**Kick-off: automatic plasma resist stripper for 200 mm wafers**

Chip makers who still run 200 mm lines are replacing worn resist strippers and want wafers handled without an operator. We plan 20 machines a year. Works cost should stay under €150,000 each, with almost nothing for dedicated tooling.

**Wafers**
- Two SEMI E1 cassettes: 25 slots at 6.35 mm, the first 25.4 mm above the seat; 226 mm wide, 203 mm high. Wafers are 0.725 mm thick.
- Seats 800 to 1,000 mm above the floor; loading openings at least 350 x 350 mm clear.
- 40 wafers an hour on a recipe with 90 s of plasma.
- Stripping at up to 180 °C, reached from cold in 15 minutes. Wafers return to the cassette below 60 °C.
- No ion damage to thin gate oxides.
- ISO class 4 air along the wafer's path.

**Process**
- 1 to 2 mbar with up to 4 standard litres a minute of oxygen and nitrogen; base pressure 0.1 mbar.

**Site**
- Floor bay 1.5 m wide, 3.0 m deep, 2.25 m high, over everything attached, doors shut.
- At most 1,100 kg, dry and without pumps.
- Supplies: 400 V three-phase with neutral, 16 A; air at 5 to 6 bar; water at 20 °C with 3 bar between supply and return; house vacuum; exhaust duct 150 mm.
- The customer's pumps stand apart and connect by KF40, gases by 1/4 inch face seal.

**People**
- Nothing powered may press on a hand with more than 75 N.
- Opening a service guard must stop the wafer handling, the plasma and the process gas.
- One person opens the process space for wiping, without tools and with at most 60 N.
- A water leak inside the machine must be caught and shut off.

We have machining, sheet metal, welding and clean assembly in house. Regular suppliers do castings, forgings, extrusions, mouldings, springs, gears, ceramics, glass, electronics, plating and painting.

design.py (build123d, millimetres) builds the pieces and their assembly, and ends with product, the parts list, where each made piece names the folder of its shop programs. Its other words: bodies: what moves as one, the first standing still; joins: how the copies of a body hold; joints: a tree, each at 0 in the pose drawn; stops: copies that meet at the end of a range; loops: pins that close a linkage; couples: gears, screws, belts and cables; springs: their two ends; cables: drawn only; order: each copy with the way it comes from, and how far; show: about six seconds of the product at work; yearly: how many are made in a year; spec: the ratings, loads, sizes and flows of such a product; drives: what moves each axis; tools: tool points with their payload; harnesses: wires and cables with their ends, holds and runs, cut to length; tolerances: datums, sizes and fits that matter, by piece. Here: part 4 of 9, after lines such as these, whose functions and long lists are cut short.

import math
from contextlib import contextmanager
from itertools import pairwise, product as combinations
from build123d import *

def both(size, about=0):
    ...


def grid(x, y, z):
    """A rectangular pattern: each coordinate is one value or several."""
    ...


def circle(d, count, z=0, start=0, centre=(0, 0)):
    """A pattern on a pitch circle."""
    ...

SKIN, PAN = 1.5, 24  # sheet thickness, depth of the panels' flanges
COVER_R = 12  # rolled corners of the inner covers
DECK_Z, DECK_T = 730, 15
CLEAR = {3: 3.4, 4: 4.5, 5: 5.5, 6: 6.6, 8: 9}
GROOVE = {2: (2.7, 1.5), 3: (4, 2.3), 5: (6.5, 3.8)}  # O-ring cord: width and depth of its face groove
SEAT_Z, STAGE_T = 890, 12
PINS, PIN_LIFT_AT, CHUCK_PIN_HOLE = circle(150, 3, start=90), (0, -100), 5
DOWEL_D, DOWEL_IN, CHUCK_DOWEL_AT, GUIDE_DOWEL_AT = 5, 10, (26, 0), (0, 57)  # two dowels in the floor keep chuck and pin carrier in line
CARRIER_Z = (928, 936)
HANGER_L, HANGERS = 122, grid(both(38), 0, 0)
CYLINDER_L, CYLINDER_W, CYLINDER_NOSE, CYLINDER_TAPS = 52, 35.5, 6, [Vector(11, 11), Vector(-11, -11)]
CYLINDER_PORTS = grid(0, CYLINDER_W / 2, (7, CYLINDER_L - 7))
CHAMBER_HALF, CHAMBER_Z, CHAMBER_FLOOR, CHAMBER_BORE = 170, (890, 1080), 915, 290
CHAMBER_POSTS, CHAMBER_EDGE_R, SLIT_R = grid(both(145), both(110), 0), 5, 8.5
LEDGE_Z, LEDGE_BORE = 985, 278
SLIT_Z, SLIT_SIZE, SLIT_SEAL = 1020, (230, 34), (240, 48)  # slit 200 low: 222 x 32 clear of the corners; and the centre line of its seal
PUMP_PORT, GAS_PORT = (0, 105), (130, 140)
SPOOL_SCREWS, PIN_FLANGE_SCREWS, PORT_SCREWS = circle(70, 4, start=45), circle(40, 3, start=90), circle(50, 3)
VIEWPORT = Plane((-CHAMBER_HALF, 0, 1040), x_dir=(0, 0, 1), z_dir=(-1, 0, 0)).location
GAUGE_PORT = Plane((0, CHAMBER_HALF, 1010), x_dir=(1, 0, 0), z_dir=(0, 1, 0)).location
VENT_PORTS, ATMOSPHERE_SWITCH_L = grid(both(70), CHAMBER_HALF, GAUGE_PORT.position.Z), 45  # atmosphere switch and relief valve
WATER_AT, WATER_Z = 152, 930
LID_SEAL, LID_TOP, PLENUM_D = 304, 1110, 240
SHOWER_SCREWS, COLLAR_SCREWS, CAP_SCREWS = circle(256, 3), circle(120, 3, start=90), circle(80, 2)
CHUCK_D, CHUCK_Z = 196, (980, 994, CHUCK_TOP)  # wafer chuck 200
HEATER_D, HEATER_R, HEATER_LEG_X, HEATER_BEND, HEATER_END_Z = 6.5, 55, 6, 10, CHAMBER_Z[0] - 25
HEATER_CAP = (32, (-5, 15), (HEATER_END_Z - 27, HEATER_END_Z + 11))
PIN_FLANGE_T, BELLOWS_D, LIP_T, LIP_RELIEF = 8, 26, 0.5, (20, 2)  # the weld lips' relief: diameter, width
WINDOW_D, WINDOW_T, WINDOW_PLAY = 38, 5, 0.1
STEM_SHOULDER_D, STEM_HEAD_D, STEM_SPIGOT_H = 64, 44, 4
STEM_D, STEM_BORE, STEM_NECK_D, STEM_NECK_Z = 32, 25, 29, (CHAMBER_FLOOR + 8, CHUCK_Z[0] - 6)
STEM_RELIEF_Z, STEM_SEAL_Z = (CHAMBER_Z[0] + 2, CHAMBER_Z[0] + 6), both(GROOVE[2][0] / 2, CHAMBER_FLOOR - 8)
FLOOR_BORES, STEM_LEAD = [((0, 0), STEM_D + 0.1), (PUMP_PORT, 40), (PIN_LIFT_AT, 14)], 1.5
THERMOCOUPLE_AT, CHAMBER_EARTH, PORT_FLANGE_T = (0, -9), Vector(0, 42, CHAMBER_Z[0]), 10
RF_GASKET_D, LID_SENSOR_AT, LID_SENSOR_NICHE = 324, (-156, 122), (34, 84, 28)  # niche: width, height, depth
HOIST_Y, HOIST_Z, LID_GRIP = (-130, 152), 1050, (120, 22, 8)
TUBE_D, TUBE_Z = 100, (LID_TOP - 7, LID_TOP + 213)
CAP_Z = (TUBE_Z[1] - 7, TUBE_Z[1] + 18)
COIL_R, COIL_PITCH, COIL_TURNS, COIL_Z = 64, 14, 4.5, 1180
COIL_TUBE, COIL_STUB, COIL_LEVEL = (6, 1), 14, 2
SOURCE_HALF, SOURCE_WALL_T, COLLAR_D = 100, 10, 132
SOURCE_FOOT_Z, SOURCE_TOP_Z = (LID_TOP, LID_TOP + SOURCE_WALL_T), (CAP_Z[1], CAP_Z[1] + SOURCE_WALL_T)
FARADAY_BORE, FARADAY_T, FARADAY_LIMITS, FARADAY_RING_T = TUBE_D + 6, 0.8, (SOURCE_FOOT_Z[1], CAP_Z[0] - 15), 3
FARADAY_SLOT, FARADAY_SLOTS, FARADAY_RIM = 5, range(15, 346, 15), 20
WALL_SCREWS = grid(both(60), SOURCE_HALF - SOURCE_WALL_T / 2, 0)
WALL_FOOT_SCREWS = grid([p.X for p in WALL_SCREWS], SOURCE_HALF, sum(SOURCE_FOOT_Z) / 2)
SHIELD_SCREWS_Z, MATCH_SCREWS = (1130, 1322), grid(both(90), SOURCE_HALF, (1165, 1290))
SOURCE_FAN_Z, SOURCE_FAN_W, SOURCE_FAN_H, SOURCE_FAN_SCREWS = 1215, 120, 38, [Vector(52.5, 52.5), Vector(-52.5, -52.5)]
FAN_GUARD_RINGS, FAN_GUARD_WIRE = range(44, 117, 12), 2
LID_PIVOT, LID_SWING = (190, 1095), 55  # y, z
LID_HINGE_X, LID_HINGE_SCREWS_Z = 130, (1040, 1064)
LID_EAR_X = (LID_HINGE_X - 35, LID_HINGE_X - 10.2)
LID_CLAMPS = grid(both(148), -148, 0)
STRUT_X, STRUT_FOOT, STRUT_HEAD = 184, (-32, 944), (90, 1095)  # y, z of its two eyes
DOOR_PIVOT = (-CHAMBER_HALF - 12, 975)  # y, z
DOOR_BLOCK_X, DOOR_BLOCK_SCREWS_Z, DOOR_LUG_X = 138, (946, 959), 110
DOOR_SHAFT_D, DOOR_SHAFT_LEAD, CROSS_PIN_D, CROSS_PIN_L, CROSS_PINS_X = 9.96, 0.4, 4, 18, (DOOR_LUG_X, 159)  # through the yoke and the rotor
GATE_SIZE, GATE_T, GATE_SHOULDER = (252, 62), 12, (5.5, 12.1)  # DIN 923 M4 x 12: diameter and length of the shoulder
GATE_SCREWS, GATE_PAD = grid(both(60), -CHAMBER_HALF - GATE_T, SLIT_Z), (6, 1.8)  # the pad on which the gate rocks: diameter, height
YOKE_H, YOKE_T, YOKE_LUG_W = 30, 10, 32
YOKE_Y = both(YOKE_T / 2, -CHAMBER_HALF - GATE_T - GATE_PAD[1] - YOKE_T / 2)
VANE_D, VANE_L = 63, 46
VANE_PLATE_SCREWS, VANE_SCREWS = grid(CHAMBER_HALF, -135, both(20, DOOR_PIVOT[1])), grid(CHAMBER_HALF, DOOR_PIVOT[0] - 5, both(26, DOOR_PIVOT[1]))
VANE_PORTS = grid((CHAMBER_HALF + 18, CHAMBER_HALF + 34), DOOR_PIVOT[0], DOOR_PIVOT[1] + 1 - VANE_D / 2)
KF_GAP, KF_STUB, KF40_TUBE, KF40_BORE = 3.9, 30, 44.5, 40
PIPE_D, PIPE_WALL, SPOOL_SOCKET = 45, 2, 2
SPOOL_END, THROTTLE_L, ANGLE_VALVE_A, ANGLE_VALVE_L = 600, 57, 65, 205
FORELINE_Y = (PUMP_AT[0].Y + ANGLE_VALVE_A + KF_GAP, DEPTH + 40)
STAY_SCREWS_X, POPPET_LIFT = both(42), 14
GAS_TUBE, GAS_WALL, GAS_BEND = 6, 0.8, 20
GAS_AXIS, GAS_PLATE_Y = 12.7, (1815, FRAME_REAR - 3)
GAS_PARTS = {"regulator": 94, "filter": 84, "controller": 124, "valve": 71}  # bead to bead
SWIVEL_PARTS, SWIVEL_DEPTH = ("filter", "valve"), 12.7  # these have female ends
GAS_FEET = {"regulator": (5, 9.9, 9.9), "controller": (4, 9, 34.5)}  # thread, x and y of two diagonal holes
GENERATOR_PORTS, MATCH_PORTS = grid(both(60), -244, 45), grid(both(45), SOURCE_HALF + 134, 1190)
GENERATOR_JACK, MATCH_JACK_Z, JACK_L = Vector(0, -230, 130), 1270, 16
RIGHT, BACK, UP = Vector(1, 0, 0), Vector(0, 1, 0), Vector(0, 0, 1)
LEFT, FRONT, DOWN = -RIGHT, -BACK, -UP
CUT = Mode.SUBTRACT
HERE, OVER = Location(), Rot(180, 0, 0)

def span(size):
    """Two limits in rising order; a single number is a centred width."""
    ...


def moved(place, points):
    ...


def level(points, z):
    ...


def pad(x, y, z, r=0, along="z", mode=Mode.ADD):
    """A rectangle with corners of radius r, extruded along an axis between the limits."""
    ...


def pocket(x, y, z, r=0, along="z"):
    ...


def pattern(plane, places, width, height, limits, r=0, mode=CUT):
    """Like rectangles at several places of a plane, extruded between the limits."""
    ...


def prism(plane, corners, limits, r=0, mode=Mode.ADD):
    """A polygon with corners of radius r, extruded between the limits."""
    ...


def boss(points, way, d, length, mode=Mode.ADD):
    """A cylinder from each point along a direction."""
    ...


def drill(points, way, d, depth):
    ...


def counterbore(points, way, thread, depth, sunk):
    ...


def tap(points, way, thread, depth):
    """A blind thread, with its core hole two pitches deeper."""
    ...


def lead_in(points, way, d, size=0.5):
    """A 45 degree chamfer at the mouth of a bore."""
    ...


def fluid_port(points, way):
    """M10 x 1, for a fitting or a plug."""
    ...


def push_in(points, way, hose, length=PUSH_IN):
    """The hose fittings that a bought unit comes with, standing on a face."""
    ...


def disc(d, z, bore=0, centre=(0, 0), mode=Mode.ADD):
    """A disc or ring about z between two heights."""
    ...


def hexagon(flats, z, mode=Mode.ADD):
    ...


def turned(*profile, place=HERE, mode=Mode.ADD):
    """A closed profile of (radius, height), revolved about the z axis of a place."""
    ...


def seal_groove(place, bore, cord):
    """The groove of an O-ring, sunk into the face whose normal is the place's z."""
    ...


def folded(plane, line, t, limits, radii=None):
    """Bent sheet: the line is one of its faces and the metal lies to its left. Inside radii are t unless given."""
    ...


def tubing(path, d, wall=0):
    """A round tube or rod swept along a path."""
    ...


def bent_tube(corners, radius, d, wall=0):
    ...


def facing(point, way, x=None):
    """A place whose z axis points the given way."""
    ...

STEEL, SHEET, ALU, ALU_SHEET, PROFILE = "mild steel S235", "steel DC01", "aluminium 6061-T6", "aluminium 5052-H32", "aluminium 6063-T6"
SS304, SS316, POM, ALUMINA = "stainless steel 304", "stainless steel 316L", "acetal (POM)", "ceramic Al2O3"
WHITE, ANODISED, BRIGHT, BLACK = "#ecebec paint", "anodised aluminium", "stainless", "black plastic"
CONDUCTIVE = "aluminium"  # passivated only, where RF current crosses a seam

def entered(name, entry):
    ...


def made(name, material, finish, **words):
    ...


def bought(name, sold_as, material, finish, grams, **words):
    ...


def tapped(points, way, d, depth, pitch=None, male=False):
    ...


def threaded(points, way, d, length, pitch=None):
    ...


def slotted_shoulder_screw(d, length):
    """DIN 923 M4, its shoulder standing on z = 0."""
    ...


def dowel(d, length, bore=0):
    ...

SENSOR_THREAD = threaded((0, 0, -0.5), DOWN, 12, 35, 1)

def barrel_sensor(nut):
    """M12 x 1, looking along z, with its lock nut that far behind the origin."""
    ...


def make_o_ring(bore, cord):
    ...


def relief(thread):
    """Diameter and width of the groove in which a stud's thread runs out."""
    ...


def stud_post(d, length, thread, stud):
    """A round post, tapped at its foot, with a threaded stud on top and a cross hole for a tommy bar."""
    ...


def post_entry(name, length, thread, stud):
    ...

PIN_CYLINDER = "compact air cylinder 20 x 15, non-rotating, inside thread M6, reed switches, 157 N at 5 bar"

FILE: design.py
@bought("Pin cylinder body", PIN_CYLINDER, "aluminium", "aluminium", 140, threads=tapped(CYLINDER_TAPS, UP, 5, 10))
def make_pin_cylinder_body():
    with BuildPart() as body:
        pad(CYLINDER_W, CYLINDER_W, (0, CYLINDER_L), 4)
        disc(10.1, (12, CYLINDER_L), mode=CUT)
        drill(CYLINDER_TAPS, UP, 5, 10)
        push_in(CYLINDER_PORTS, BACK, 4)
    return body.part


@bought("Pin cylinder rod", PIN_CYLINDER, "stainless steel", BRIGHT, 26, threads=tapped((0, 0, CYLINDER_L + CYLINDER_NOSE), DOWN, 6, 11))
def make_pin_cylinder_rod():
    with BuildPart() as rod:
        disc(10, (12, CYLINDER_L + CYLINDER_NOSE))
        drill((0, 0, CYLINDER_L + CYLINDER_NOSE), DOWN, 6, 11)
    return rod.part


# ---------------------------------------------------------------- Chamber


def racetrack(size, width, y, mode):
    """A rounded rectangular band about the slit."""
    with BuildSketch(Plane.ZX.offset(y[0]), mode=Mode.PRIVATE) as band:
        with Locations((SLIT_Z, 0)):
            RectangleRounded(size[1] + width, size[0] + width, 13 + width / 2)
            RectangleRounded(size[1] - width, size[0] - width, 13 - width / 2, mode=CUT)
    extrude(band.sketch, amount=y[1] - y[0], mode=mode)


CHAMBER_HANGERS = moved(Pos(*PIN_LIFT_AT, CHAMBER_Z[0]), HANGERS)
SLIT_BOX = both(SLIT_SIZE[0] / 2), (-CHAMBER_HALF, -85), both(SLIT_SIZE[1] / 2, SLIT_Z)
NICHE_TOP = CHAMBER_Z[1] - STAGE_T
NICHE_BOX = (-CHAMBER_HALF, LID_SENSOR_NICHE[2] - CHAMBER_HALF), both(LID_SENSOR_NICHE[0] / 2, LID_SENSOR_AT[1]), (NICHE_TOP - LID_SENSOR_NICHE[1], NICHE_TOP)
CHAMBER_GROOVES = [(Pos(0, 0, CHAMBER_Z[1]), LID_SEAL, 5), (Pos(0, 0, CHAMBER_Z[1]), RF_GASKET_D, 2), (Pos(*GAS_PORT, CHAMBER_Z[1]), 8, 2), (VIEWPORT, 24, 3), (GAUGE_PORT, 24, 3)]


@made("Chamber body", ALU, "hard anodised aluminium", threads=tapped(level(CHAMBER_POSTS, CHAMBER_Z[0]), UP, 8, 16) + tapped(CHAMBER_HANGERS, UP, 6, 12))
def make_chamber_body():
    """The RF gasket's groove and the seats of the stem's nut and the earth lug are left bare."""
    (low, top), half = CHAMBER_Z, CHAMBER_HALF
    with BuildPart() as body:
        pad(2 * half, 2 * half, CHAMBER_Z, CHAMBER_EDGE_R)
        disc(LEDGE_BORE, (CHAMBER_FLOOR, top), mode=CUT)
        disc(CHAMBER_BORE, (LEDGE_Z, top), mode=CUT)
        pocket(*SLIT_BOX, SLIT_R, "y")
        pocket(*NICHE_BOX, SLIT_R, "x")
        for groove in CHAMBER_GROOVES:
            seal_groove(*groove)
        for at, d in FLOOR_BORES:
            drill((*at, low), UP, d, CHAMBER_FLOOR - low)
        lead_in((0, 0, CHAMBER_FLOOR), DOWN, FLOOR_BORES[0][1], STEM_LEAD)
        tap(level(CHAMBER_POSTS, low), UP, 8, 16)
        tap(CHAMBER_EARTH, UP, 5, 12)
        drill(level([CHUCK_DOWEL_AT, GUIDE_DOWEL_AT], CHAMBER_FLOOR), DOWN, DOWEL_D, DOWEL_IN + 1)
        drill(VENT_PORTS, FRONT, 6.5, 50)
        fluid_port(VENT_PORTS, FRONT)
        tap(CHAMBER_HANGERS, UP, 6, 12)
        tap(moved(Pos(*PUMP_PORT, low), SPOOL_SCREWS), UP, 5, 12)
        tap(moved(Pos(*PIN_LIFT_AT, low), PIN_FLANGE_SCREWS), UP, 4, 10)
        drill((*GAS_PORT, low), UP, 4.6, top - low)
        fluid_port((*GAS_PORT, low), UP)
        for port in (VIEWPORT, GAUGE_PORT):
            inward = -port.z_axis.direction
            drill(port.position, inward, 16, 30)
            tap(moved(port, PORT_SCREWS), inward, 4, 9)
        drill(grid(both(WATER_AT), half, WATER_Z), FRONT, 7.5, half + WATER_AT + 6)  # cooling water
        drill((-half, -WATER_AT, WATER_Z), RIGHT, 7, half + WATER_AT)
        fluid_port(grid(both(WATER_AT), half, WATER_Z), FRONT)
        fluid_port((-half, -WATER_AT, WATER_Z), RIGHT)
        tap(grid(both(DOOR_BLOCK_X), -half, DOOR_BLOCK_SCREWS_Z), BACK, 5, 12)
        tap(VANE_PLATE_SCREWS, LEFT, 5, 12)
        tap(grid(both(LID_HINGE_X), half, LID_HINGE_SCREWS_Z), FRONT, 6, 14)
        tap((half, *STRUT_FOOT), LEFT, 6, 12)
        tap(level(LID_CLAMPS, top), DOWN, 8, 14)
        drill((*LID_SENSOR_AT, top), DOWN, 12, STAGE_T)
        for side in (-1, 1):
            tap(grid(side * half, HOIST_Y, HOIST_Z), LEFT * side, 8, 18)  # for four hoist rings, round the module's centre of mass
    return body.part


@bought("RF gasket", f"spiral RF gasket ring {RF_GASKET_D} x 2, stainless strip on a silicone core", "silicone", BRIGHT, 9)
def make_rf_gasket():
    return make_o_ring(RF_GASKET_D + 0.6, 2)


@bought("Lid sensor", "inductive safety sensor M12 x 1, flush, two PNP outputs, 24 V", "brass C360", "nickel", 25, threads=SENSOR_THREAD)
def make_lid_sensor():
    return barrel_sensor(STAGE_T)


@bought("Atmosphere switch", "vacuum-tight pressure switch M10 x 1 with O-ring, closes 5 mbar under the room's pressure, 24 V", SS316, BRIGHT, 110, threads=threaded((0, 0, 0), DOWN, 10, 7, 1))
def make_atmosphere_switch():
    """It ends the venting and frees the slit door."""
    with BuildPart() as switch:
        turned((2, -7), (5, -7), (5, 8), (13.5, 8), (13.5, ATMOSPHERE_SWITCH_L), (0, ATMOSPHERE_SWITCH_L), (0, 6), (2, 6))
        hexagon(17, (0, 8))
    return switch.part


@bought("Relief valve", "vacuum-tight relief valve M10 x 1 with O-ring, opens 25 mbar over the room's pressure", SS316, BRIGHT, 60, threads=threaded((0, 0, 0), DOWN, 10, 7, 1))
def make_relief_valve():
    with BuildPart() as valve:
        turned((2, -7), (5, -7), (5, 8), (11, 8), (11, 30), (0, 30), (0, 6), (2, 6))
        hexagon(17, (0, 8))
        drill(circle(13, 6, 30), DOWN, 4, 6)  # outlets
    return valve.part


@bought("Chuck dowel", "vented dowel pin 5 m6 x 16", SS316, BRIGHT, 2.3)
def make_chuck_dowel():
    return dowel(DOWEL_D + 0.01, 16, 1.2)


@bought("Guide dowel", "vented dowel pin 5 m6 x 50", SS316, BRIGHT, 7.4)
def make_guide_dowel():
    return dowel(DOWEL_D + 0.01, 50, 1.2)


@post_entry("Chamber post", CHAMBER_Z[0] - DECK_Z, 8, 13)
def make_chamber_post():
    return stud_post(30, CHAMBER_Z[0] - DECK_Z, 8, 13)


@made("Pumping ring", ALU, "hard anodised aluminium")
def make_pumping_ring():
    with BuildPart() as ring:
        disc(CHAMBER_BORE - 1, (LEDGE_Z, LEDGE_Z + 3), CHUCK_D + 6)
        drill(circle(240, 24, LEDGE_Z), UP, 12, 3)
    return ring.part


@made("Chuck stem", ALU, "hard anodised aluminium", threads=threaded((0, 0, CHAMBER_Z[0] - 12), UP, STEM_D, 14, 1.5))
def make_chuck_stem():
    """Brazed into the chuck, so that no seal runs hot. The thin neck passes 95 W at 200 C, which the shoulder gives to the cooled floor."""
    low, floor, top, r = CHAMBER_Z[0] - 12, CHAMBER_FLOOR, CHUCK_Z[0], STEM_D / 2
    with BuildPart() as stem:
        turned((STEM_BORE / 2, low), (r - 1, low), (r, low + 1), (r, floor), (STEM_BORE / 2, floor))
        disc(STEM_SHOULDER_D, (floor, STEM_NECK_Z[0]), STEM_BORE)
        disc(STEM_NECK_D, (floor, top + STEM_SPIGOT_H - 0.1), STEM_BORE)
        disc(STEM_HEAD_D, (STEM_NECK_Z[1], top), STEM_BORE)
        for z in (STEM_RELIEF_Z, STEM_SEAL_Z):
            disc(STEM_SHOULDER_D, z, STEM_NECK_D, mode=CUT)
        drill((*CHUCK_DOWEL_AT, floor), UP, DOWEL_D + 0.1, STEM_NECK_Z[0] - floor)
    return stem.part


@bought("Stem nut", "lock nut M32 x 1.5", SS304, BRIGHT, 50, threads=tapped((0, 0, CHAMBER_Z[0]), DOWN, 32, 8, 1.5))
def make_stem_nut():
    with BuildPart() as nut:
        hexagon(41, (CHAMBER_Z[0] - 8, CHAMBER_Z[0]))
        drill((0, 0, CHAMBER_Z[0]), DOWN, 32, 8)
    return nut.part


@made("Chuck base", ALU, "hard anodised aluminium")
def make_chuck_base():
    low, high, _ = CHUCK_Z
    with BuildPart() as base:
        disc(CHUCK_D, (low, high), STEM_BORE)
        drill((0, 0, low), UP, STEM_NECK_D + 0.1, STEM_SPIGOT_H)  # socket of the stem
        drill(level(PINS, low), UP, CHUCK_PIN_HOLE, high - low)
    return base.part


def heater_loop(z):
    """The heater's level centre line: a ring, and two legs that run in toward the stem."""
    knee = Vector(HEATER_LEG_X + HEATER_BEND, math.sqrt((HEATER_R - HEATER_BEND) ** 2 - (HEATER_LEG_X + HEATER_BEND) ** 2))
    touch = knee * (HEATER_R / (HEATER_R - HEATER_BEND))
    with BuildLine(mode=Mode.PRIVATE) as loop:
        for side in (-1, 1):
            leg = Line((side * HEATER_LEG_X, HEATER_BEND, z), (side * HEATER_LEG_X, knee.Y, z))
            TangentArc(leg @ 1, (side * touch.X, touch.Y, z), tangent=BACK)
        ThreePointArc((touch.X, touch.Y, z), (0, -HEATER_R, z), (-touch.X, touch.Y, z))
    return loop.wire()


@made("Chuck plate", ALU, "hard anodised aluminium")
def make_chuck_plate():
    """Vacuum-brazed to its base, with the heater in the groove."""
    (_, low, top), half = CHUCK_Z, HEATER_D / 2 + 0.05
    with BuildPart() as plate:
        disc(CHUCK_D, (low, top))
        chamfer(plate.edges().group_by(Axis.Z)[-1], 0.5)
        extrude(Face(heater_loop(low).offset_2d(half)), amount=HEATER_D, dir=UP, mode=CUT)
        pocket(2 * (HEATER_LEG_X + half), (-4, 2 * HEATER_BEND), (low, low + HEATER_D), 4)  # vents the groove into the stem
        drill(level(PINS, low), UP, CHUCK_PIN_HOLE, top - low)
        tap((*THERMOCOUPLE_AT, low), UP, 3, 8)
    return plate.part


HEATER = "tubular heater 6.5, magnesia-filled, braze-clad aluminium sheath, formed ring, earthed terminal cap, 230 V 1000 W"


@bought("Chuck heater", HEATER, "aluminium 3003 brazing sheet", "aluminium", 60)
def make_chuck_heater():
    """Its cold ends are sealed once the chuck is brazed."""
    z = CHUCK_Z[1] + HEATER_D / 2
    with BuildPart() as heater:
        with BuildLine(mode=Mode.PRIVATE) as path:
            add(heater_loop(z))
            for x in both(HEATER_LEG_X):
                cold_end = Line((x, 0, HEATER_END_Z), (x, 0, z - HEATER_BEND))
                TangentArc(cold_end @ 1, (x, HEATER_BEND, z), tangent=UP)
        tubing(path.wire(), HEATER_D)
    return heater.part


@bought("Heater terminal cap", HEATER, "aluminium", "aluminium", 40)
def make_heater_terminal_cap():
    """It is pushed onto both cold ends, covers their live pins and joins the earth core to the sheath."""
    with BuildPart() as cap:
        pad(*HEATER_CAP, 4)
        drill(grid(both(HEATER_LEG_X), 0, HEATER_END_Z), UP, HEATER_D - 0.02, HEATER_CAP[2][1] - HEATER_END_Z)
    return cap.part


THERMOCOUPLE_L = 140


@bought("Chuck thermocouple", "screw-in temperature probe K, duplex, 3 x 140, tip M3, 400 C", SS304, BRIGHT, 12, threads=threaded((0, 0, 0), UP, 3, 6))
def make_chuck_thermocouple():
    """One junction serves the controller and the other the limiter."""
    with BuildPart() as probe:
        disc(3, (-THERMOCOUPLE_L, 6))
        disc(5, (-3, 0))
        hexagon(5, (-THERMOCOUPLE_L, 10 - THERMOCOUPLE_L))
    return probe.part


@made("Pin rod bush", "PEEK", "tan plastic")
def make_pin_rod_bush():
    with BuildPart() as bush:
        disc(14.04, (CHAMBER_Z[0], CHAMBER_FLOOR), 10.1)
        chamfer(bush.edges().group_by(Axis.Z)[-1].sort_by(SortBy.RADIUS)[-1], 0.5)
    return bush.part


PIN_ROD_FOOT = CHAMBER_Z[0] - HANGER_L + CYLINDER_L + CYLINDER_NOSE
BELLOWS_Z = (PIN_ROD_FOOT + 6, CHAMBER_Z[0] - PIN_FLANGE_T - LIP_RELIEF[1] - LIP_T)
LIP_RELIEFS_Z = [span((z + way * LIP_T, z + way * (LIP_T + LIP_RELIEF[1]))) for z, way in zip(BELLOWS_Z, (-1, 1))]  # behind the lips to which the bellows is edge-welded


@made("Bellows flange", SS316, BRIGHT)
def make_bellows_flange():
    top = CHAMBER_Z[0]
    with BuildPart() as flange:
        disc(50, (top - PIN_FLANGE_T, top), 11)
        disc(BELLOWS_D, (BELLOWS_Z[1], top), 11)
        disc(BELLOWS_D, LIP_RELIEFS_Z[1], LIP_RELIEF[0], mode=CUT)
        seal_groove(Pos(0, 0, top), 20, 3)
        drill(level(PIN_FLANGE_SCREWS, top), DOWN, CLEAR[4], PIN_FLANGE_T)
    return flange.part


@made("Pin bellows", SS316, BRIGHT)
def make_pin_bellows():
    with BuildPart() as bellows:
        disc(BELLOWS_D, (0, BELLOWS_Z[1] - BELLOWS_Z[0]), 13)
    return bellows.part


@made("Pin rod", SS316, BRIGHT, threads=threaded((0, 0, PIN_ROD_FOOT), DOWN, 6, 9))
def make_pin_rod():
    foot, top = PIN_ROD_FOOT, CARRIER_Z[0]
    neck, width = relief(6)
    with BuildPart() as rod:
        turned((0, foot - 9), (2.2, foot - 9), (3, foot - 8.2), (3, foot), (BELLOWS_D / 2, foot), (BELLOWS_D / 2, BELLOWS_Z[0]), (5, BELLOWS_Z[0]), (5, top - 0.5), (4.7, top), (0, top))
        disc(6, (foot - width, foot), neck, mode=CUT)
        disc(BELLOWS_D, LIP_RELIEFS_Z[0], LIP_RELIEF[0], mode=CUT)
        tap((0, 0, top), DOWN, 6, 11)
    return rod.part


@made("Viewport window", "quartz glass", "clear")
def make_viewport_window():
    with BuildPart() as window:
        disc(WINDOW_D, (0, WINDOW_T))
    return window.part


@made("Viewport ring", ALU, ANODISED)
def make_viewport_ring():
    with BuildPart() as ring:
        disc(60, (0, 10), 20)
        disc(WINDOW_D + 0.4, (0, WINDOW_T + WINDOW_PLAY), mode=CUT)  # only the O-ring presses on the quartz
        drill(PORT_SCREWS, UP, CLEAR[4], 10)
    return ring.part


@bought("Endpoint sensor", "optical emission endpoint sensor, M20 x 1, 24 V 1 W", "aluminium", "black anodised", 60, threads=threaded((0, 0, 10), DOWN, 20, 4.5, 1))
def make_endpoint_sensor():
    with BuildPart() as sensor:
        turned((6, 5.5), (10, 5.5), (10, 10), (14, 10), (14, 42), (4, 42), (4, 50), (0, 50), (0, 12), (6, 12))
    return sensor.part


def kf_back(outside, tube):
    """Where a flange's back, which rises at 15 degrees, meets its tube."""
    return 3 + math.tan(math.radians(15)) * (outside - tube) / 2


def kf_flange(outside, recess, tube, bore, length, place=HERE):
    """ISO 2861 flange with its face on the place's plane and its tube along +z."""
    back = kf_back(outside, tube)
    turned((bore / 2, 2.5), (recess / 2, 2.5), (recess / 2, 0), (outside / 2, 0), (outside / 2, 3), (tube / 2, back), (tube / 2, length), (bore / 2, length), place=place)


KF16, KF40 = (30, 17.2, 20, 16), (55, 41.2, KF40_TUBE, KF40_BORE)
GAUGE_STUB_L = 45


@made("Gauge stub", SS304, BRIGHT)
def make_gauge_stub():
    with BuildPart() as stub:
        disc(60, (0, PORT_FLANGE_T), 16)
        kf_flange(*KF16, GAUGE_STUB_L - PORT_FLANGE_T, Pos(0, 0, GAUGE_STUB_L) * OVER)
        drill(PORT_SCREWS, UP, CLEAR[4], PORT_FLANGE_T)
    return stub.part


@bought("Capacitance gauge", "capacitance gauge KF16, 10 mbar, 24 V 1 W", SS304, "grey paint", 337)
def make_capacitance_gauge():
    with BuildPart() as gauge:
        kf_flange(*KF16, 30)
        disc(55, (30, 108))
        pad(31, 12.5, (108, 115), 2)
    return gauge.part


def centering_ring(flange):
    _, recess, _, bore = flange
    with BuildPart() as ring:
        disc(recess - 0.2, 7.9, bore)
        disc(recess + 11, KF_GAP, bore)
    return ring.part


def kf_clamp(flange, side):
    """The half of a hinged clamp that lies toward y = side."""
    outside, _, tube, _ = flange
    inner, root = tube / 2 + 1.25, outside / 2 + 1
    wide = [KF_GAP / 2 + 3.02 + math.tan(math.radians(15)) * (outside / 2 - r) for r in (inner, root)]
    with BuildPart() as clamp:
        turned((inner, -8), (root + 6.5, -8), (root + 6.5, 8), (inner, 8), (inner, wide[0]), (root, wide[1]), (root, -wide[1]), (inner, -wide[0]))
        pad((root + 3, root + 20), 18, 16, 2)  # lugs
        disc(12, 16, centre=(-root - 9, 0))  # hinge
        pocket(4 * outside, (0, -side * outside), 16)
        if side > 0:
            boss((root + 14, 0, 0), BACK, 10, 22)
            pad(both(2, root + 14), (16, 28), 26, 4, "x")  # wing nut
    return clamp.part


@bought("KF16 ring", "centering ring KF16, stainless with FKM O-ring", SS304, BRIGHT, 5)
def make_kf16_ring():
    return centering_ring(KF16)


@bought("KF40 ring", "centering ring KF40, stainless with FKM O-ring", SS304, BRIGHT, 11)
def make_kf40_ring():
    return centering_ring(KF40)


KF_CLAMP = "hinged clamp ring with wing nut, ISO 2861, DN "


@bought("KF16 clamp nut half", KF_CLAMP + "16", "aluminium", "aluminium", 36)
def make_kf16_clamp_nut_half():
    return kf_clamp(KF16, 1)


@bought("KF16 clamp plain half", KF_CLAMP + "16", "aluminium", "aluminium", 24)
def make_kf16_clamp_plain_half():
    return kf_clamp(KF16, -1)


@bought("KF40 clamp nut half", KF_CLAMP + "40", "aluminium", "aluminium", 48)
def make_kf40_clamp_nut_half():
    return kf_clamp(KF40, 1)


@bought("KF40 clamp plain half", KF_CLAMP + "40", "aluminium", "aluminium", 36)
def make_kf40_clamp_plain_half():
    return kf_clamp(KF40, -1)


# ---------------------------------------------------------------- Slit door


@bought("Slit seal", f"moulded gate seal {SLIT_SEAL[0]} x {SLIT_SEAL[1]}, cord 3, 60 Shore A, for bonding into a slit door", "rubber FKM", "black rubber", 7)
def make_slit_seal():
    with BuildPart() as seal:
        with BuildSketch(Plane((0, -CHAMBER_HALF - GROOVE[3][1] / 2, SLIT_Z), x_dir=RIGHT, z_dir=FRONT), mode=Mode.PRIVATE) as line:
            RectangleRounded(*SLIT_SEAL, 13)
        tubing(line.sketch.wire(), 3)
    return seal.part


@made("Slit door", ALU, "hard anodised aluminium")
def make_slit_door():
    """It floats on its yoke, so the seal lands flat all round; the air outside then presses it home."""
    with BuildPart() as door:
        pad(GATE_SIZE[0], (-CHAMBER_HALF - GATE_T, -CHAMBER_HALF), both(GATE_SIZE[1] / 2, SLIT_Z), 6.5, "y")
        racetrack(SLIT_SEAL, GROOVE[3][0], (-CHAMBER_HALF - GROOVE[3][1], -CHAMBER_HALF), CUT)
        tap(GATE_SCREWS, BACK, 4, 7.5)
    return door.part

@made("Slit door yoke", ALU, ANODISED)
def make_slit_door_yoke():
    """The hub beside the actuator is pinned to the shaft; the other is free along it."""
    (y, z), (inner, outer), (low, top) = DOOR_PIVOT, both(YOKE_LUG_W / 2, DOOR_LUG_X), both(YOKE_H / 2, SLIT_Z)
    with BuildPart() as yoke:
        half = [(top, outer), (z - 8, outer), (z - 8, inner), (low, inner)]
        prism(Plane.ZX, half + [(height, -x) for height, x in half[::-1]], (YOKE_Y[0], y + 8), 6.5)
        pocket(2 * outer, (YOKE_Y[1], y + 8), (z + 10, top))  # only the hubs stand beside the gate
        boss((0, YOKE_Y[1], SLIT_Z), BACK, *GATE_PAD)
        drill((-outer, y, z), RIGHT, 10, 2 * outer)
        drill((DOOR_LUG_X, YOKE_Y[0], z), BACK, CROSS_PIN_D, y + 8 - YOKE_Y[0])
        drill(GATE_SCREWS, FRONT, GATE_SHOULDER[0] + 0.5, GATE_SHOULDER[1])
    return yoke.part


@bought("Gate shoulder screw", "slotted shoulder screw DIN 923, shoulder 5.5 x 12, M4", SS304, BRIGHT, 3.8, threads=threaded((0, 0, 0), DOWN, 4, 6))
def make_gate_shoulder_screw():
    return slotted_shoulder_screw(*GATE_SHOULDER)


@entered("Cross pin", {"bought": f"ISO2338 {CROSS_PIN_D}x{CROSS_PIN_L}", "material": SS304, "finish": BRIGHT})
def make_cross_pin():
    return dowel(CROSS_PIN_D + 0.01, CROSS_PIN_L)


@made("Slit door shaft", SS304, BRIGHT)
def make_slit_door_shaft():
    y, z = DOOR_PIVOT
    with BuildPart() as shaft:
        boss((-DOOR_BLOCK_X - 10, y, z), RIGHT, DOOR_SHAFT_D, DOOR_BLOCK_X + 10 + 166)
        chamfer(shaft.edges().filter_by(GeomType.CIRCLE), DOOR_SHAFT_LEAD)
        drill(grid(CROSS_PINS_X, y - 5, z), BACK, CROSS_PIN_D, 10)
    return shaft.part


@made("Slit door block", ALU, ANODISED)
def make_slit_door_block():
    y, z = DOOR_PIVOT
    with BuildPart() as block:
        pad(20, (y - 12, -CHAMBER_HALF), (DOOR_BLOCK_SCREWS_Z[0] - 8, z + 12))
        drill((-10, y, z), RIGHT, 12, 20)
        for side in (-1, 1):
            lead_in((side * 10, y, z), LEFT * side, 12)
        counterbore(grid(0, y - 12, DOOR_BLOCK_SCREWS_Z), BACK, 5, 24, 13)
    return block.part


@bought("Slit door bush", "flanged plain bush 10 x 12 x 20, dry running", POM, "grey plastic", 2)
def make_slit_door_bush():
    with BuildPart() as bush:
        turned((5.02, -11.9), (9, -11.9), (9, -10), (6, -10), (6, 10), (5.02, 10))
    return bush.part


@made("Vane actuator plate", ALU, ANODISED)
def make_vane_actuator_plate():
    y, z = DOOR_PIVOT
    with BuildPart() as plate:
        pad((CHAMBER_HALF, CHAMBER_HALF + 6), (y - 32, -112), both(33, z), 5, "x")
        drill((CHAMBER_HALF, y, z), RIGHT, 22, 6)
        drill(VANE_PLATE_SCREWS, RIGHT, CLEAR[5], 6)
        drill(VANE_SCREWS, RIGHT, CLEAR[5], 6)
    return plate.part


# It stalls on the seal with 170 N, before its own stop
VANE = "air vane rotary actuator size 40, double vane, 100 degrees, reed switches, 7.6 N m at 5 bar"


@bought("Vane actuator body", VANE, "aluminium", "aluminium", 420, threads=tapped(moved(Pos(6, 0), VANE_SCREWS), RIGHT, 5, 8))
def make_vane_actuator_body():
    face, r = Vector(CHAMBER_HALF + 6, *DOOR_PIVOT), VANE_D / 2
    with BuildPart() as body:
        turned((5.05, 0), (r, 0), (r, VANE_L - 2), (r - 2, VANE_L), (0, VANE_L), (0, VANE_L - 6), (5.05, VANE_L - 6), place=facing(face, RIGHT))
        drill(moved(Pos(6, 0), VANE_SCREWS), RIGHT, 5, 8)
        push_in(VANE_PORTS, DOWN, 4)
    return body.part


@bought("Vane actuator rotor", VANE, SS304, "steel", 68)
def make_vane_actuator_rotor():
    (y, z), end = DOOR_PIVOT, CHAMBER_HALF + VANE_L - 1
    with BuildPart() as rotor:
        turned((5, 152), (10, 152), (10, 172), (5, 172), (5, end), (0, end), (0, 167), (5, 167), place=facing((0, y, z), RIGHT))
        drill((CROSS_PINS_X[-1], y - 10, z), BACK, CROSS_PIN_D, 20)
    return rotor.part


# ---------------------------------------------------------------- Lid and plasma source


def tube_seat(place):
    """Seat, triangular O-ring gland and collar screws for the quartz tube, in the face whose normal is the place's z."""
    turned((0, 0), (0, -8), (TUBE_D / 2 + 0.3, -8), (TUBE_D / 2 + 0.3, -5.2), (TUBE_D / 2 + 5.5, 0), place=place, mode=CUT)
    tap(moved(place, COLLAR_SCREWS), -place.z_axis.direction, 4, 9)


@made("Chamber lid", ALU, "hard anodised aluminium")
def make_chamber_lid():
    """The lands of the source's foot and of the RF gasket are left bare: the RF current returns through them."""
    low, half = CHAMBER_Z[1], CHAMBER_HALF
    with BuildPart() as lid:
        pad(2 * half, 2 * half, (low, LID_TOP), CHAMBER_EDGE_R)
        pad(LID_GRIP[0], both(LID_GRIP[1], -half), (LID_TOP - LID_GRIP[2], LID_TOP), 8)  # lip to lift it by
        for side in (-1, 1):  # ears of the hinge
            pad([side * x for x in LID_EAR_X], (half - 10, LID_PIVOT[0] + 12), (low, LID_TOP), 3)
        roots = grid(both(LID_GRIP[0] / 2), -half, LID_TOP) + grid([side * x for side in (-1, 1) for x in LID_EAR_X], half, LID_TOP)
        fillet([lid.edges().filter_by(Axis.Z).sort_by_distance(p)[0] for p in roots], 8)
        turned((0, low), (PLENUM_D / 2, low), (PLENUM_D / 2 - 15, low + 15), (46, low + 15), (46, LID_TOP), (0, LID_TOP), mode=CUT)
        tube_seat(Pos(0, 0, LID_TOP))
        tap(level(SHOWER_SCREWS, low), UP, 4, 9)
        drill((*GAS_PORT, low), UP, 4.6, LID_TOP - low)
        fluid_port((*GAS_PORT, LID_TOP), DOWN)
        drill(level(LID_CLAMPS, low), UP, CLEAR[8], LID_TOP - low)
        for side in (-1, 1):
            tap((side * LID_EAR_X[1], *LID_PIVOT), LEFT * side, 6, 11)
        tap((half, *STRUT_HEAD), LEFT, 6, 12)
    return lid.part


@made("Shower plate", ALU, "hard anodised aluminium")
def make_shower_plate():
    top = CHAMBER_Z[1]
    with BuildPart() as plate:
        disc(270, (top - 5, top))
        drill([p for k in range(1, 6) for p in circle(40 * k + 10, 6 * k, top)], DOWN, 4, 5)
        drill(level(SHOWER_SCREWS + [Vector()], top), DOWN, CLEAR[4], 5)
    return plate.part


@made("Deflector", ALU, "hard anodised aluminium")
def make_deflector():
    low = CHAMBER_Z[1]
    with BuildPart() as cap:
        turned((0, low), (6, low), (6, low + 6), (35, low + 6), (35, low + 8), (4, low + 13), (0, low + 13))
        tap((0, 0, low), UP, 4, 8.5)
    return cap.part


@made("Lid hinge block", ALU, ANODISED)
def make_lid_hinge_block():
    y, z = LID_PIVOT
    with BuildPart() as block:
        pad(20, (CHAMBER_HALF, y + 12), (LID_HINGE_SCREWS_Z[0] - 10, CHAMBER_Z[1] - 3))
        pad(20, both(12, y), (CHAMBER_Z[1] - 3, z))
        fillet(block.edges().filter_by(Axis.X).sort_by_distance((0, y - 12, CHAMBER_Z[1] - 3))[0], 4.5)
        boss((-10, y, z), RIGHT, 24, 20)
        drill((-10, y, z), RIGHT, 8, 20)
        counterbore(grid(0, y + 12, LID_HINGE_SCREWS_Z), FRONT, 6, 32, 18)
    return block.part


SHOULDER_L = 20.4


@bought("Shoulder screw", "shoulder screw 8 x 20, M6", SS304, BRIGHT, 16, threads=threaded((0, 0, 0), DOWN, 6, 9.5))
def make_shoulder_screw():
    with BuildPart() as screw:
        turned((0, -9.5), (3, -9.5), (3, 0), (3.98, 0), (3.98, SHOULDER_L), (6.5, SHOULDER_L), (6.5, SHOULDER_L + 5.5), (0, SHOULDER_L + 5.5))
        hexagon(4, (SHOULDER_L + 2, SHOULDER_L + 5.5), CUT)
    return screw.part


# The lid of 18.8 kg asks 27.5 N m shut and 4 N m open; the strut gives 25 and 23, so the lid rests at both ends
STRUT = "gas spring with eyes 8/18, stroke 100, length 285, 250 N"
STRUT_SHUT = math.dist(STRUT_FOOT, STRUT_HEAD)
STRUT_OPEN = (Vector(LID_PIVOT) + (Vector(STRUT_HEAD) - LID_PIVOT).rotate(Axis.Z, -LID_SWING) - STRUT_FOOT).length


def strut_eye(z):
    boss((CHAMBER_HALF - STRUT_X + 0.2, 0, z), RIGHT, 15, 20)
    drill((-20, 0, z), RIGHT, 8.05, 40)


@bought("Lid strut tube", STRUT, STEEL, "black paint", 140)
def make_lid_strut_tube():
    end = 26 + STRUT_OPEN - STRUT_SHUT
    with BuildPart() as tube:
        turned((0, 6), (4, 6), (4, 12), (9, 14), (9, 150), (4.03, 150), (4.03, end), (7.53, end), (7.53, 17), (0, 17))
        strut_eye(0)
    return tube.part


@bought("Lid strut rod", STRUT, STEEL, "chrome", 70)
def make_lid_strut_rod():
    with BuildPart() as rod:
        turned((0, 20), (7.5, 20), (7.5, 26), (4, 26), (4, STRUT_SHUT - 6), (0, STRUT_SHUT - 6))
        strut_eye(STRUT_SHUT)
    return rod.part


@bought("Lid clamp screw", "star knob screw M8 x 40", SS304, BLACK, 35, threads=threaded((0, 0, 0), DOWN, 8, 40))
def make_lid_clamp_screw():
    with BuildPart() as knob:
        turned((0, -40), (4, -40), (4, 0), (8, 0), (8, 10), (18, 12), (18, 22), (0, 22))
        drill(circle(42, 6, 8), UP, 12, 15)
    return knob.part


@made("Plasma tube", "quartz glass", "clear")
def make_plasma_tube():
    with BuildPart() as tube:
        disc(TUBE_D, TUBE_Z, TUBE_D - 7)
    return tube.part


@made("Tube cushion", "PTFE", "white plastic")
def make_tube_cushion():
    with BuildPart() as ring:
        disc(TUBE_D + 0.2, (-8, -7), TUBE_D - 7)
    return ring.part


@made("Tube collar", ALU, ANODISED)
def make_tube_collar():
    with BuildPart() as collar:
        disc(COLLAR_D, (0, 5), TUBE_D + 0.6)
        drill(COLLAR_SCREWS, UP, CLEAR[4], 5)
    return collar.part


@made("Source cap", ALU, "hard anodised aluminium")
def make_source_cap():
    low, top = CAP_Z
    with BuildPart() as cap:
        disc(COLLAR_D, CAP_Z, 4.6)
        tube_seat(Pos(0, 0, low) * OVER)
        fluid_port((0, 0, top), DOWN)
        tap(level(CAP_SCREWS, top), DOWN, 5, 12)
    return cap.part


@made("Faraday shield", "copper", "copper")
def make_faraday_shield():
    """It stands clear of the quartz, so that the fan's air passes through its slots and along the tube."""
    low, top = FARADAY_LIMITS
    with BuildPart() as sleeve:
        disc(FARADAY_BORE + 2 * FARADAY_T, (low, top), FARADAY_BORE)
        pocket(FARADAY_SLOT, (0, TUBE_D), (low, top))
        pattern(Plane.XY, [Rot(0, 0, a) * Pos(0, FARADAY_BORE / 2) for a in FARADAY_SLOTS], FARADAY_SLOT, 10, (low + FARADAY_RIM, top - FARADAY_RIM))
    return sleeve.part


@made("Faraday ring", "copper", "copper")
def make_faraday_ring():
    """The shield is soldered into it; screwed to the source's foot, it centres and earths the shield."""
    low = FARADAY_LIMITS[0]
    with BuildPart() as ring:
        disc(COLLAR_D, (low, low + FARADAY_RING_T), FARADAY_BORE + 2 * FARADAY_T + 0.15)
        drill(level(COLLAR_SCREWS, low), UP, CLEAR[4], FARADAY_RING_T)
    return ring.part


COIL_RISE = COIL_PITCH / (2 * math.pi * COIL_R) * COIL_LEVEL / 2  # while a lead levels out
COIL_ENDS = [Vector(-COIL_R, SOURCE_HALF, COIL_Z - COIL_RISE), Vector(COIL_R, SOURCE_HALF, COIL_Z + COIL_TURNS * COIL_PITCH + COIL_RISE)]


@made("RF coil", "copper", "silver")
def make_rf_coil():
    with BuildPart() as coil:
        with BuildLine(mode=Mode.PRIVATE) as path:
            for k in range(round(2 * COIL_TURNS)):
                add(Edge.make_helix(COIL_PITCH, COIL_PITCH / 2, COIL_R).moved(Pos(0, 0, COIL_Z + k * COIL_PITCH / 2) * Rot(0, 0, 180 * (k + 1))))
            for end, z in zip(COIL_ENDS, (COIL_Z, COIL_Z + COIL_TURNS * COIL_PITCH)):
                Line(end + BACK * COIL_STUB, (end.X, COIL_LEVEL, end.Z))
                TangentArc((end.X, COIL_LEVEL, end.Z), (end.X, 0, z), tangent=FRONT)
        tubing(path.wire(), *COIL_TUBE)
    return coil.part


def source_end_plate(z, bore):
    """Foot or top of the RF can, tapped for the shield on three edges."""
    fillet(edges().filter_by(Axis.Z).group_by(Axis.Y)[0], COVER_R)
    disc(bore, z, mode=CUT)
    for way in (LEFT, FRONT, RIGHT):
        tap(way * SOURCE_HALF + UP * sum(z) / 2, -way, 4, 9)


@made("Source foot", ALU, CONDUCTIVE)
def make_source_foot():
    """It closes the lower gland of the quartz tube, and bonds wall and shield to the lid."""
    with BuildPart() as plate:
        pad(2 * SOURCE_HALF, (-SOURCE_HALF, SOURCE_HALF - SOURCE_WALL_T), SOURCE_FOOT_Z)
        source_end_plate(SOURCE_FOOT_Z, TUBE_D + 0.6)
        drill(level(COLLAR_SCREWS, LID_TOP), UP, CLEAR[4], SOURCE_WALL_T)
        tap(moved(Pos(0, -SOURCE_WALL_T), WALL_FOOT_SCREWS), FRONT, 4, 9)
    return plate.part


@made("Source top plate", ALU, CONDUCTIVE)
def make_source_top_plate():
    with BuildPart() as plate:
        pad(2 * SOURCE_HALF, 2 * SOURCE_HALF, SOURCE_TOP_Z)
        source_end_plate(SOURCE_TOP_Z, 30)
        drill(level(CAP_SCREWS + WALL_SCREWS, CAP_Z[1]), UP, CLEAR[5], SOURCE_WALL_T)
    return plate.part


@made("Source wall", ALU, CONDUCTIVE)
def make_source_wall():
    with BuildPart() as wall:
        pad(2 * SOURCE_HALF, (SOURCE_HALF - SOURCE_WALL_T, SOURCE_HALF), (LID_TOP, CAP_Z[1]))
        drill(COIL_ENDS, FRONT, 24, SOURCE_WALL_T)
        drill(MATCH_SCREWS, FRONT, 5, SOURCE_WALL_T)
        drill(WALL_FOOT_SCREWS, FRONT, CLEAR[4], SOURCE_WALL_T)
        tap(level(WALL_SCREWS, CAP_Z[1]), DOWN, 5, 13)
        for side in (-1, 1):
            tap(grid(side * SOURCE_HALF, WALL_SCREWS[0].Y, SHIELD_SCREWS_Z), LEFT * side, 4, 9)
    return wall.part


SOURCE_FAN_AT = facing((0, -SOURCE_HALF - SKIN, SOURCE_FAN_Z), FRONT, RIGHT)


def shield_screws(way):
    """On the face of the shield that looks this way: into foot and top, and at the sides into the wall."""
    face = way * (SOURCE_HALF + SKIN)
    ends = [face + UP * sum(z) / 2 for z in (SOURCE_FOOT_Z, SOURCE_TOP_Z)]
    return ends + (grid(face.X, WALL_SCREWS[0].Y, SHIELD_SCREWS_Z) if way.X else [])


@made("Source shield", ALU_SHEET, CONDUCTIVE)
def make_source_shield():
    half = SOURCE_HALF
    with BuildPart() as shield:
        folded(Plane.XY, [(half, half), (half, -half), (-half, -half), (-half, half)], SKIN, (LID_TOP, SOURCE_TOP_Z[1]), [COVER_R] * 2)
        for way in (LEFT, FRONT, RIGHT):
            drill(shield_screws(way), -way, CLEAR[4], SKIN)
        drill(moved(SOURCE_FAN_AT, SOURCE_FAN_SCREWS), BACK, CLEAR[4], SKIN)
        pattern(Plane.XZ, grid(range(-42, 43, 6), (SOURCE_FAN_Z, *both(35, SOURCE_FAN_Z)), 0), 4, 32, (half, half + SKIN), 1.9)  # air inlet
        pattern(Plane.YZ, grid(range(0, 71, 7), both(60, SOURCE_FAN_Z), 0), 4, 50, 2 * (half + SKIN), 1.9)  # outlets, towards the tube's seals
    return shield.part


@bought("Source fan", "fan 120 x 120 x 38 with finger guard, 220 m3/h, 24 V 10 W", "PBT-GF30", BLACK, 310, threads=tapped(SOURCE_FAN_SCREWS, UP, 4, 8))
def make_source_fan():
    with BuildPart() as fan:  # frame and wheel as one
        pad(SOURCE_FAN_W, SOURCE_FAN_W, (0, SOURCE_FAN_H), 4)
        disc(SOURCE_FAN_W - 4, (0, SOURCE_FAN_H), 50, mode=CUT)
        pattern(Plane.XY, [Rot(0, 0, a) * Pos(41.5, 0) for a in range(0, 360, 45)], 34, 2, (4, SOURCE_FAN_H - 4), mode=Mode.ADD)
        guard = (SOURCE_FAN_H, SOURCE_FAN_H + FAN_GUARD_WIRE)
        pattern(Plane.XY, [Rot(0, 0, a) for a in both(45)], SOURCE_FAN_W + 20, FAN_GUARD_WIRE, guard, mode=Mode.ADD)
        for d in FAN_GUARD_RINGS:
            disc(d + FAN_GUARD_WIRE, guard, d - FAN_GUARD_WIRE)
        drill(SOURCE_FAN_SCREWS, UP, 4, 8)
    return fan.part


@bought("RF matching unit", "automatic RF matching unit 13.56 MHz 1 kW, two motor-driven vacuum capacitors, water-fed tube clamps, 24 V", "aluminium", "aluminium", 4200)
def make_rf_matching_unit():
    with BuildPart() as unit:
        pad(160, (SOURCE_HALF, SOURCE_HALF + 120), (1150, 1310), 4, "y")
        pad(2 * SOURCE_HALF, (SOURCE_HALF, SOURCE_HALF + 3), (1155, 1300), 4, "y")
        drill(MATCH_SCREWS, BACK, CLEAR[5], 3)
        drill(COIL_ENDS, BACK, 6, 15)
        boss((0, SOURCE_HALF + 120, MATCH_JACK_Z), BACK, 15.88, JACK_L)  # N jack
        boss(MATCH_PORTS, FRONT, 13, 14)  # water
        drill(MATCH_PORTS, FRONT, 8, 14)
    return unit.part


@bought("Gas fitting", "tube fitting 6 mm, M10 x 1 with O-ring, 316L", SS316, BRIGHT, 25, threads=threaded((0, 0, 0), DOWN, 10, 7, 1))
def make_gas_fitting():
    with BuildPart() as fitting:
        disc(10, (-7, 12))
        hexagon(14, (0, 6))
        hexagon(14, (10, 24))
        turned((0, -7), (2.3, -7), (2.3, 10), (GAS_TUBE / 2, 10), (GAS_TUBE / 2, 24), (0, 24), mode=CUT)
    return fitting.part


RISER_WAY = [(*GAS_PORT, LID_TOP + 10), (*GAS_PORT, CAP_Z[1] + 70), (0, 0, CAP_Z[1] + 70), (0, 0, CAP_Z[1] + 10)]


@made("Gas riser", SS316, BRIGHT)
def make_gas_riser():
    with BuildPart() as tube:
        bent_tube(RISER_WAY, GAS_BEND, GAS_TUBE, GAS_WALL)
    return tube.part


# ---------------------------------------------------------------- Pump line


@made("Spool flange", SS304, BRIGHT)
def make_spool_flange():
    top = CHAMBER_Z[0]
    with BuildPart() as flange:
        disc(84, (top - 10, top), KF40_BORE)
        disc(PIPE_D + 0.1, (top - 10, top - 10 + SPOOL_SOCKET), mode=CUT)
        seal_groove(Pos(0, 0, top), 46, 3)
        drill(level(SPOOL_SCREWS, top), DOWN, CLEAR[5], 10)
    return flange.part


@made("Spool tube", SS304, BRIGHT)
def make_spool_tube():
    with BuildPart() as tube:
        disc(PIPE_D, (SPOOL_END + KF_STUB, CHAMBER_Z[0] - 10 + SPOOL_SOCKET), PIPE_D - 2 * PIPE_WALL)
    return tube.part


@made("Foreline tube", SS304, BRIGHT)
def make_foreline_tube():
    with BuildPart() as tube:
        disc(PIPE_D, (KF_STUB, FORELINE_Y[1] - FORELINE_Y[0] - KF_STUB), PIPE_D - 2 * PIPE_WALL)
    return tube.part


@made("Foreline stay", SS304, BRIGHT)
def make_foreline_stay():
    with BuildPart() as plate:
        pad(100, 70, (-5, 0), 8)
        disc(PIPE_D + 0.2, (-5, 0), mode=CUT)
        drill(grid(STAY_SCREWS_X, 0, 0), DOWN, 5, 5)
    return plate.part


@bought("KF40 weld stub", "vacuum flange with weld stub KF40, 30 long", SS304, BRIGHT, 90)
def make_kf40_weld_stub():
    with BuildPart() as stub:
        kf_flange(*KF40, KF_STUB)
    return stub.part


@bought("Pump port cap", "snap-on protective cap for vacuum flange KF40", "LDPE", "red plastic", 4)
def make_pump_port_cap():
    """It keeps the foreline clean until the pump, which stands apart, is connected."""
    rim, wall = KF40[0] / 2, 1.2
    with BuildPart() as cap:
        turned((0, -wall), (rim + wall, -wall), (rim + wall, 5.5), (rim + 0.1, 5.5), (rim - 0.4, 3.8), (rim - 0.4, 3.15), (rim, 3.05), (rim, 0), (0, 0))
    return cap.part


THROTTLE = "butterfly throttle valve KF40 with stepper actuator, encoder and controller, 24 V 15 W"


@bought("Throttle valve body", THROTTLE, SS304, BRIGHT, 1400)
def make_throttle_valve_body():
    middle = THROTTLE_L / 2
    with BuildPart() as body:
        kf_flange(*KF40, middle)
        kf_flange(*KF40, middle, Pos(0, 0, THROTTLE_L) * OVER)
        disc(62, both(12, middle), KF40_BORE)
        pad(24, (-62, -26), both(12, middle))
        pad(70, (-150, -62), both(35, middle), 5, "y")
        drill((0, 26, middle), FRONT, 6.1, 100)
    return body.part


@bought("Throttle valve disc", THROTTLE, SS304, BRIGHT, 35)
def make_throttle_valve_disc():
    with BuildPart() as flap:
        disc(KF40_BORE - 0.4, both(0.75, THROTTLE_L / 2))
        boss((0, 25.9, THROTTLE_L / 2), FRONT, 6, 99.8)
    return flap.part


ANGLE_VALVE = "vacuum angle valve KF40 with air cylinder actuator, air to open, spring to shut"
SEAT_AT = ANGLE_VALVE_A - 22


@bought("Isolation valve body", ANGLE_VALVE, SS304, BRIGHT, 570)
def make_isolation_valve_body():
    with BuildPart() as body:
        kf_flange(*KF40, SEAT_AT)
        kf_flange(*KF40, ANGLE_VALVE_A, facing((0, -ANGLE_VALVE_A, ANGLE_VALVE_A), BACK))
        disc(64, (SEAT_AT - 3, ANGLE_VALVE_L))
        pad(64, 64, (95, 103), 4)
        push_in((0, 0, ANGLE_VALVE_L), UP, 4)
        turned((0, 0), (KF40_BORE / 2, 0), (KF40_BORE / 2, SEAT_AT), (29.5, SEAT_AT), (29.5, 92), (5.05, 92), (5.05, 150), (0, 150), mode=CUT)
        drill((0, 0, ANGLE_VALVE_A), FRONT, KF40_BORE, 40)
    return body.part


@bought("Isolation valve poppet", ANGLE_VALVE, SS304, BRIGHT, 60)
def make_isolation_valve_poppet():
    with BuildPart() as poppet:
        turned((0, SEAT_AT), (24, SEAT_AT), (24, SEAT_AT + 6), (5, SEAT_AT + 6), (5, 150 - POPPET_LIFT), (0, 150 - POPPET_LIFT))
    return poppet.part


# ---------------------------------------------------------------- Gas panel

FACE_SEAL = (14.29, 1.411)  # face seal 1/4: 9/16-18


def male_face_seal(place, length):
    """Face seal 1/4 male, its bead on the place's plane and its body along +z."""
    turned((2.3, 0.4), (3.5, 0.4), (3.925, 0), (4.35, 0.4), (6.1, 0.4), (6.1, 4.8), (FACE_SEAL[0] / 2, 4.8), (FACE_SEAL[0] / 2, 13.5), (6, 13.5), (6, length), (2.3, length), place=place)


def female_face_seal(place, length):
    """Face seal 1/4 female: gland and swivel nut, the gasket's face on the place's plane."""
    with BuildSketch(Plane(place), mode=Mode.PRIVATE) as nut:
        RegularPolygon(19.05 / 2, 6, major_radius=False)
        Circle(FACE_SEAL[0] / 2, mode=CUT)
    extrude(nut.sketch, amount=-SWIVEL_DEPTH)
    turned((2.3, 0), (9, 0), (9, 8), (4.5, 8), (4.5, length), (2.3, length), place=place)


def gas_ends(part, body):
    """Two face seal ends and the passage between them, along y."""
    half, end = GAS_PARTS[part] / 2, female_face_seal if part in SWIVEL_PARTS else male_face_seal
    for side in (-1, 1):
        end(facing((0, side * half, GAS_AXIS), FRONT * side), half - body / 2 + 1)
    drill((0, -half, GAS_AXIS), BACK, 4.6, 2 * half)
    if part in GAS_FEET:
        drill(gas_feet(part), UP, GAS_FEET[part][0], 7)


def gas_feet(part):
    _, x, y = GAS_FEET[part]
    return [Vector(x, y), Vector(-x, -y)]


def gas_entry(name, sold_as, part, grams):
    male = part not in SWIVEL_PARTS
    start, length = (-4.8, 8.7) if male else (SWIVEL_DEPTH, 10)
    threads = [t for side in (-1, 1) for t in tapped((0, side * (GAS_PARTS[part] / 2 + start), GAS_AXIS), FRONT * side, FACE_SEAL[0], length, FACE_SEAL[1], male)]
    return bought(name, sold_as, SS316, BRIGHT, grams, threads=threads + (tapped(gas_feet(part), UP, GAS_FEET[part][0], 7) if part in GAS_FEET else []))


@gas_entry("Gas regulator", "gas pressure regulator 1/4 face seal, with gauge, 0 to 4 bar", "regulator", 740)
def make_gas_regulator():
    with BuildPart() as regulator:
        pad(44, 44, (0, 26), 3)
        turned((0, 26), (21, 26), (21, 60), (12, 70), (12, 95), (25, 97), (25, 123), (23, 125), (0, 125))
        turned((0, 0), (5, 0), (5, 26), (14, 26), (14, 40), (12.5, 40), (12.5, 39), (0, 39), place=facing((0, 0, 45), FRONT))  # gauge
        gas_ends("regulator", 44)
    return regulator.part


def filter_can(d):
    with BuildPart() as can:
        boss((0, -23, GAS_AXIS), BACK, d, 46)
        gas_ends("filter", 46)
    return can.part


@gas_entry("Gas filter", "inline gas filter 1/4 face seal, female swivel ends with gaskets, 15 slm, 3 nm", "filter", 150)
def make_gas_filter():
    return filter_can(21)


@gas_entry("Vent filter", "inline gas filter 1/4 face seal, female swivel ends with gaskets, 75 slm, 3 nm", "filter", 180)
def make_vent_filter():
    return filter_can(25)
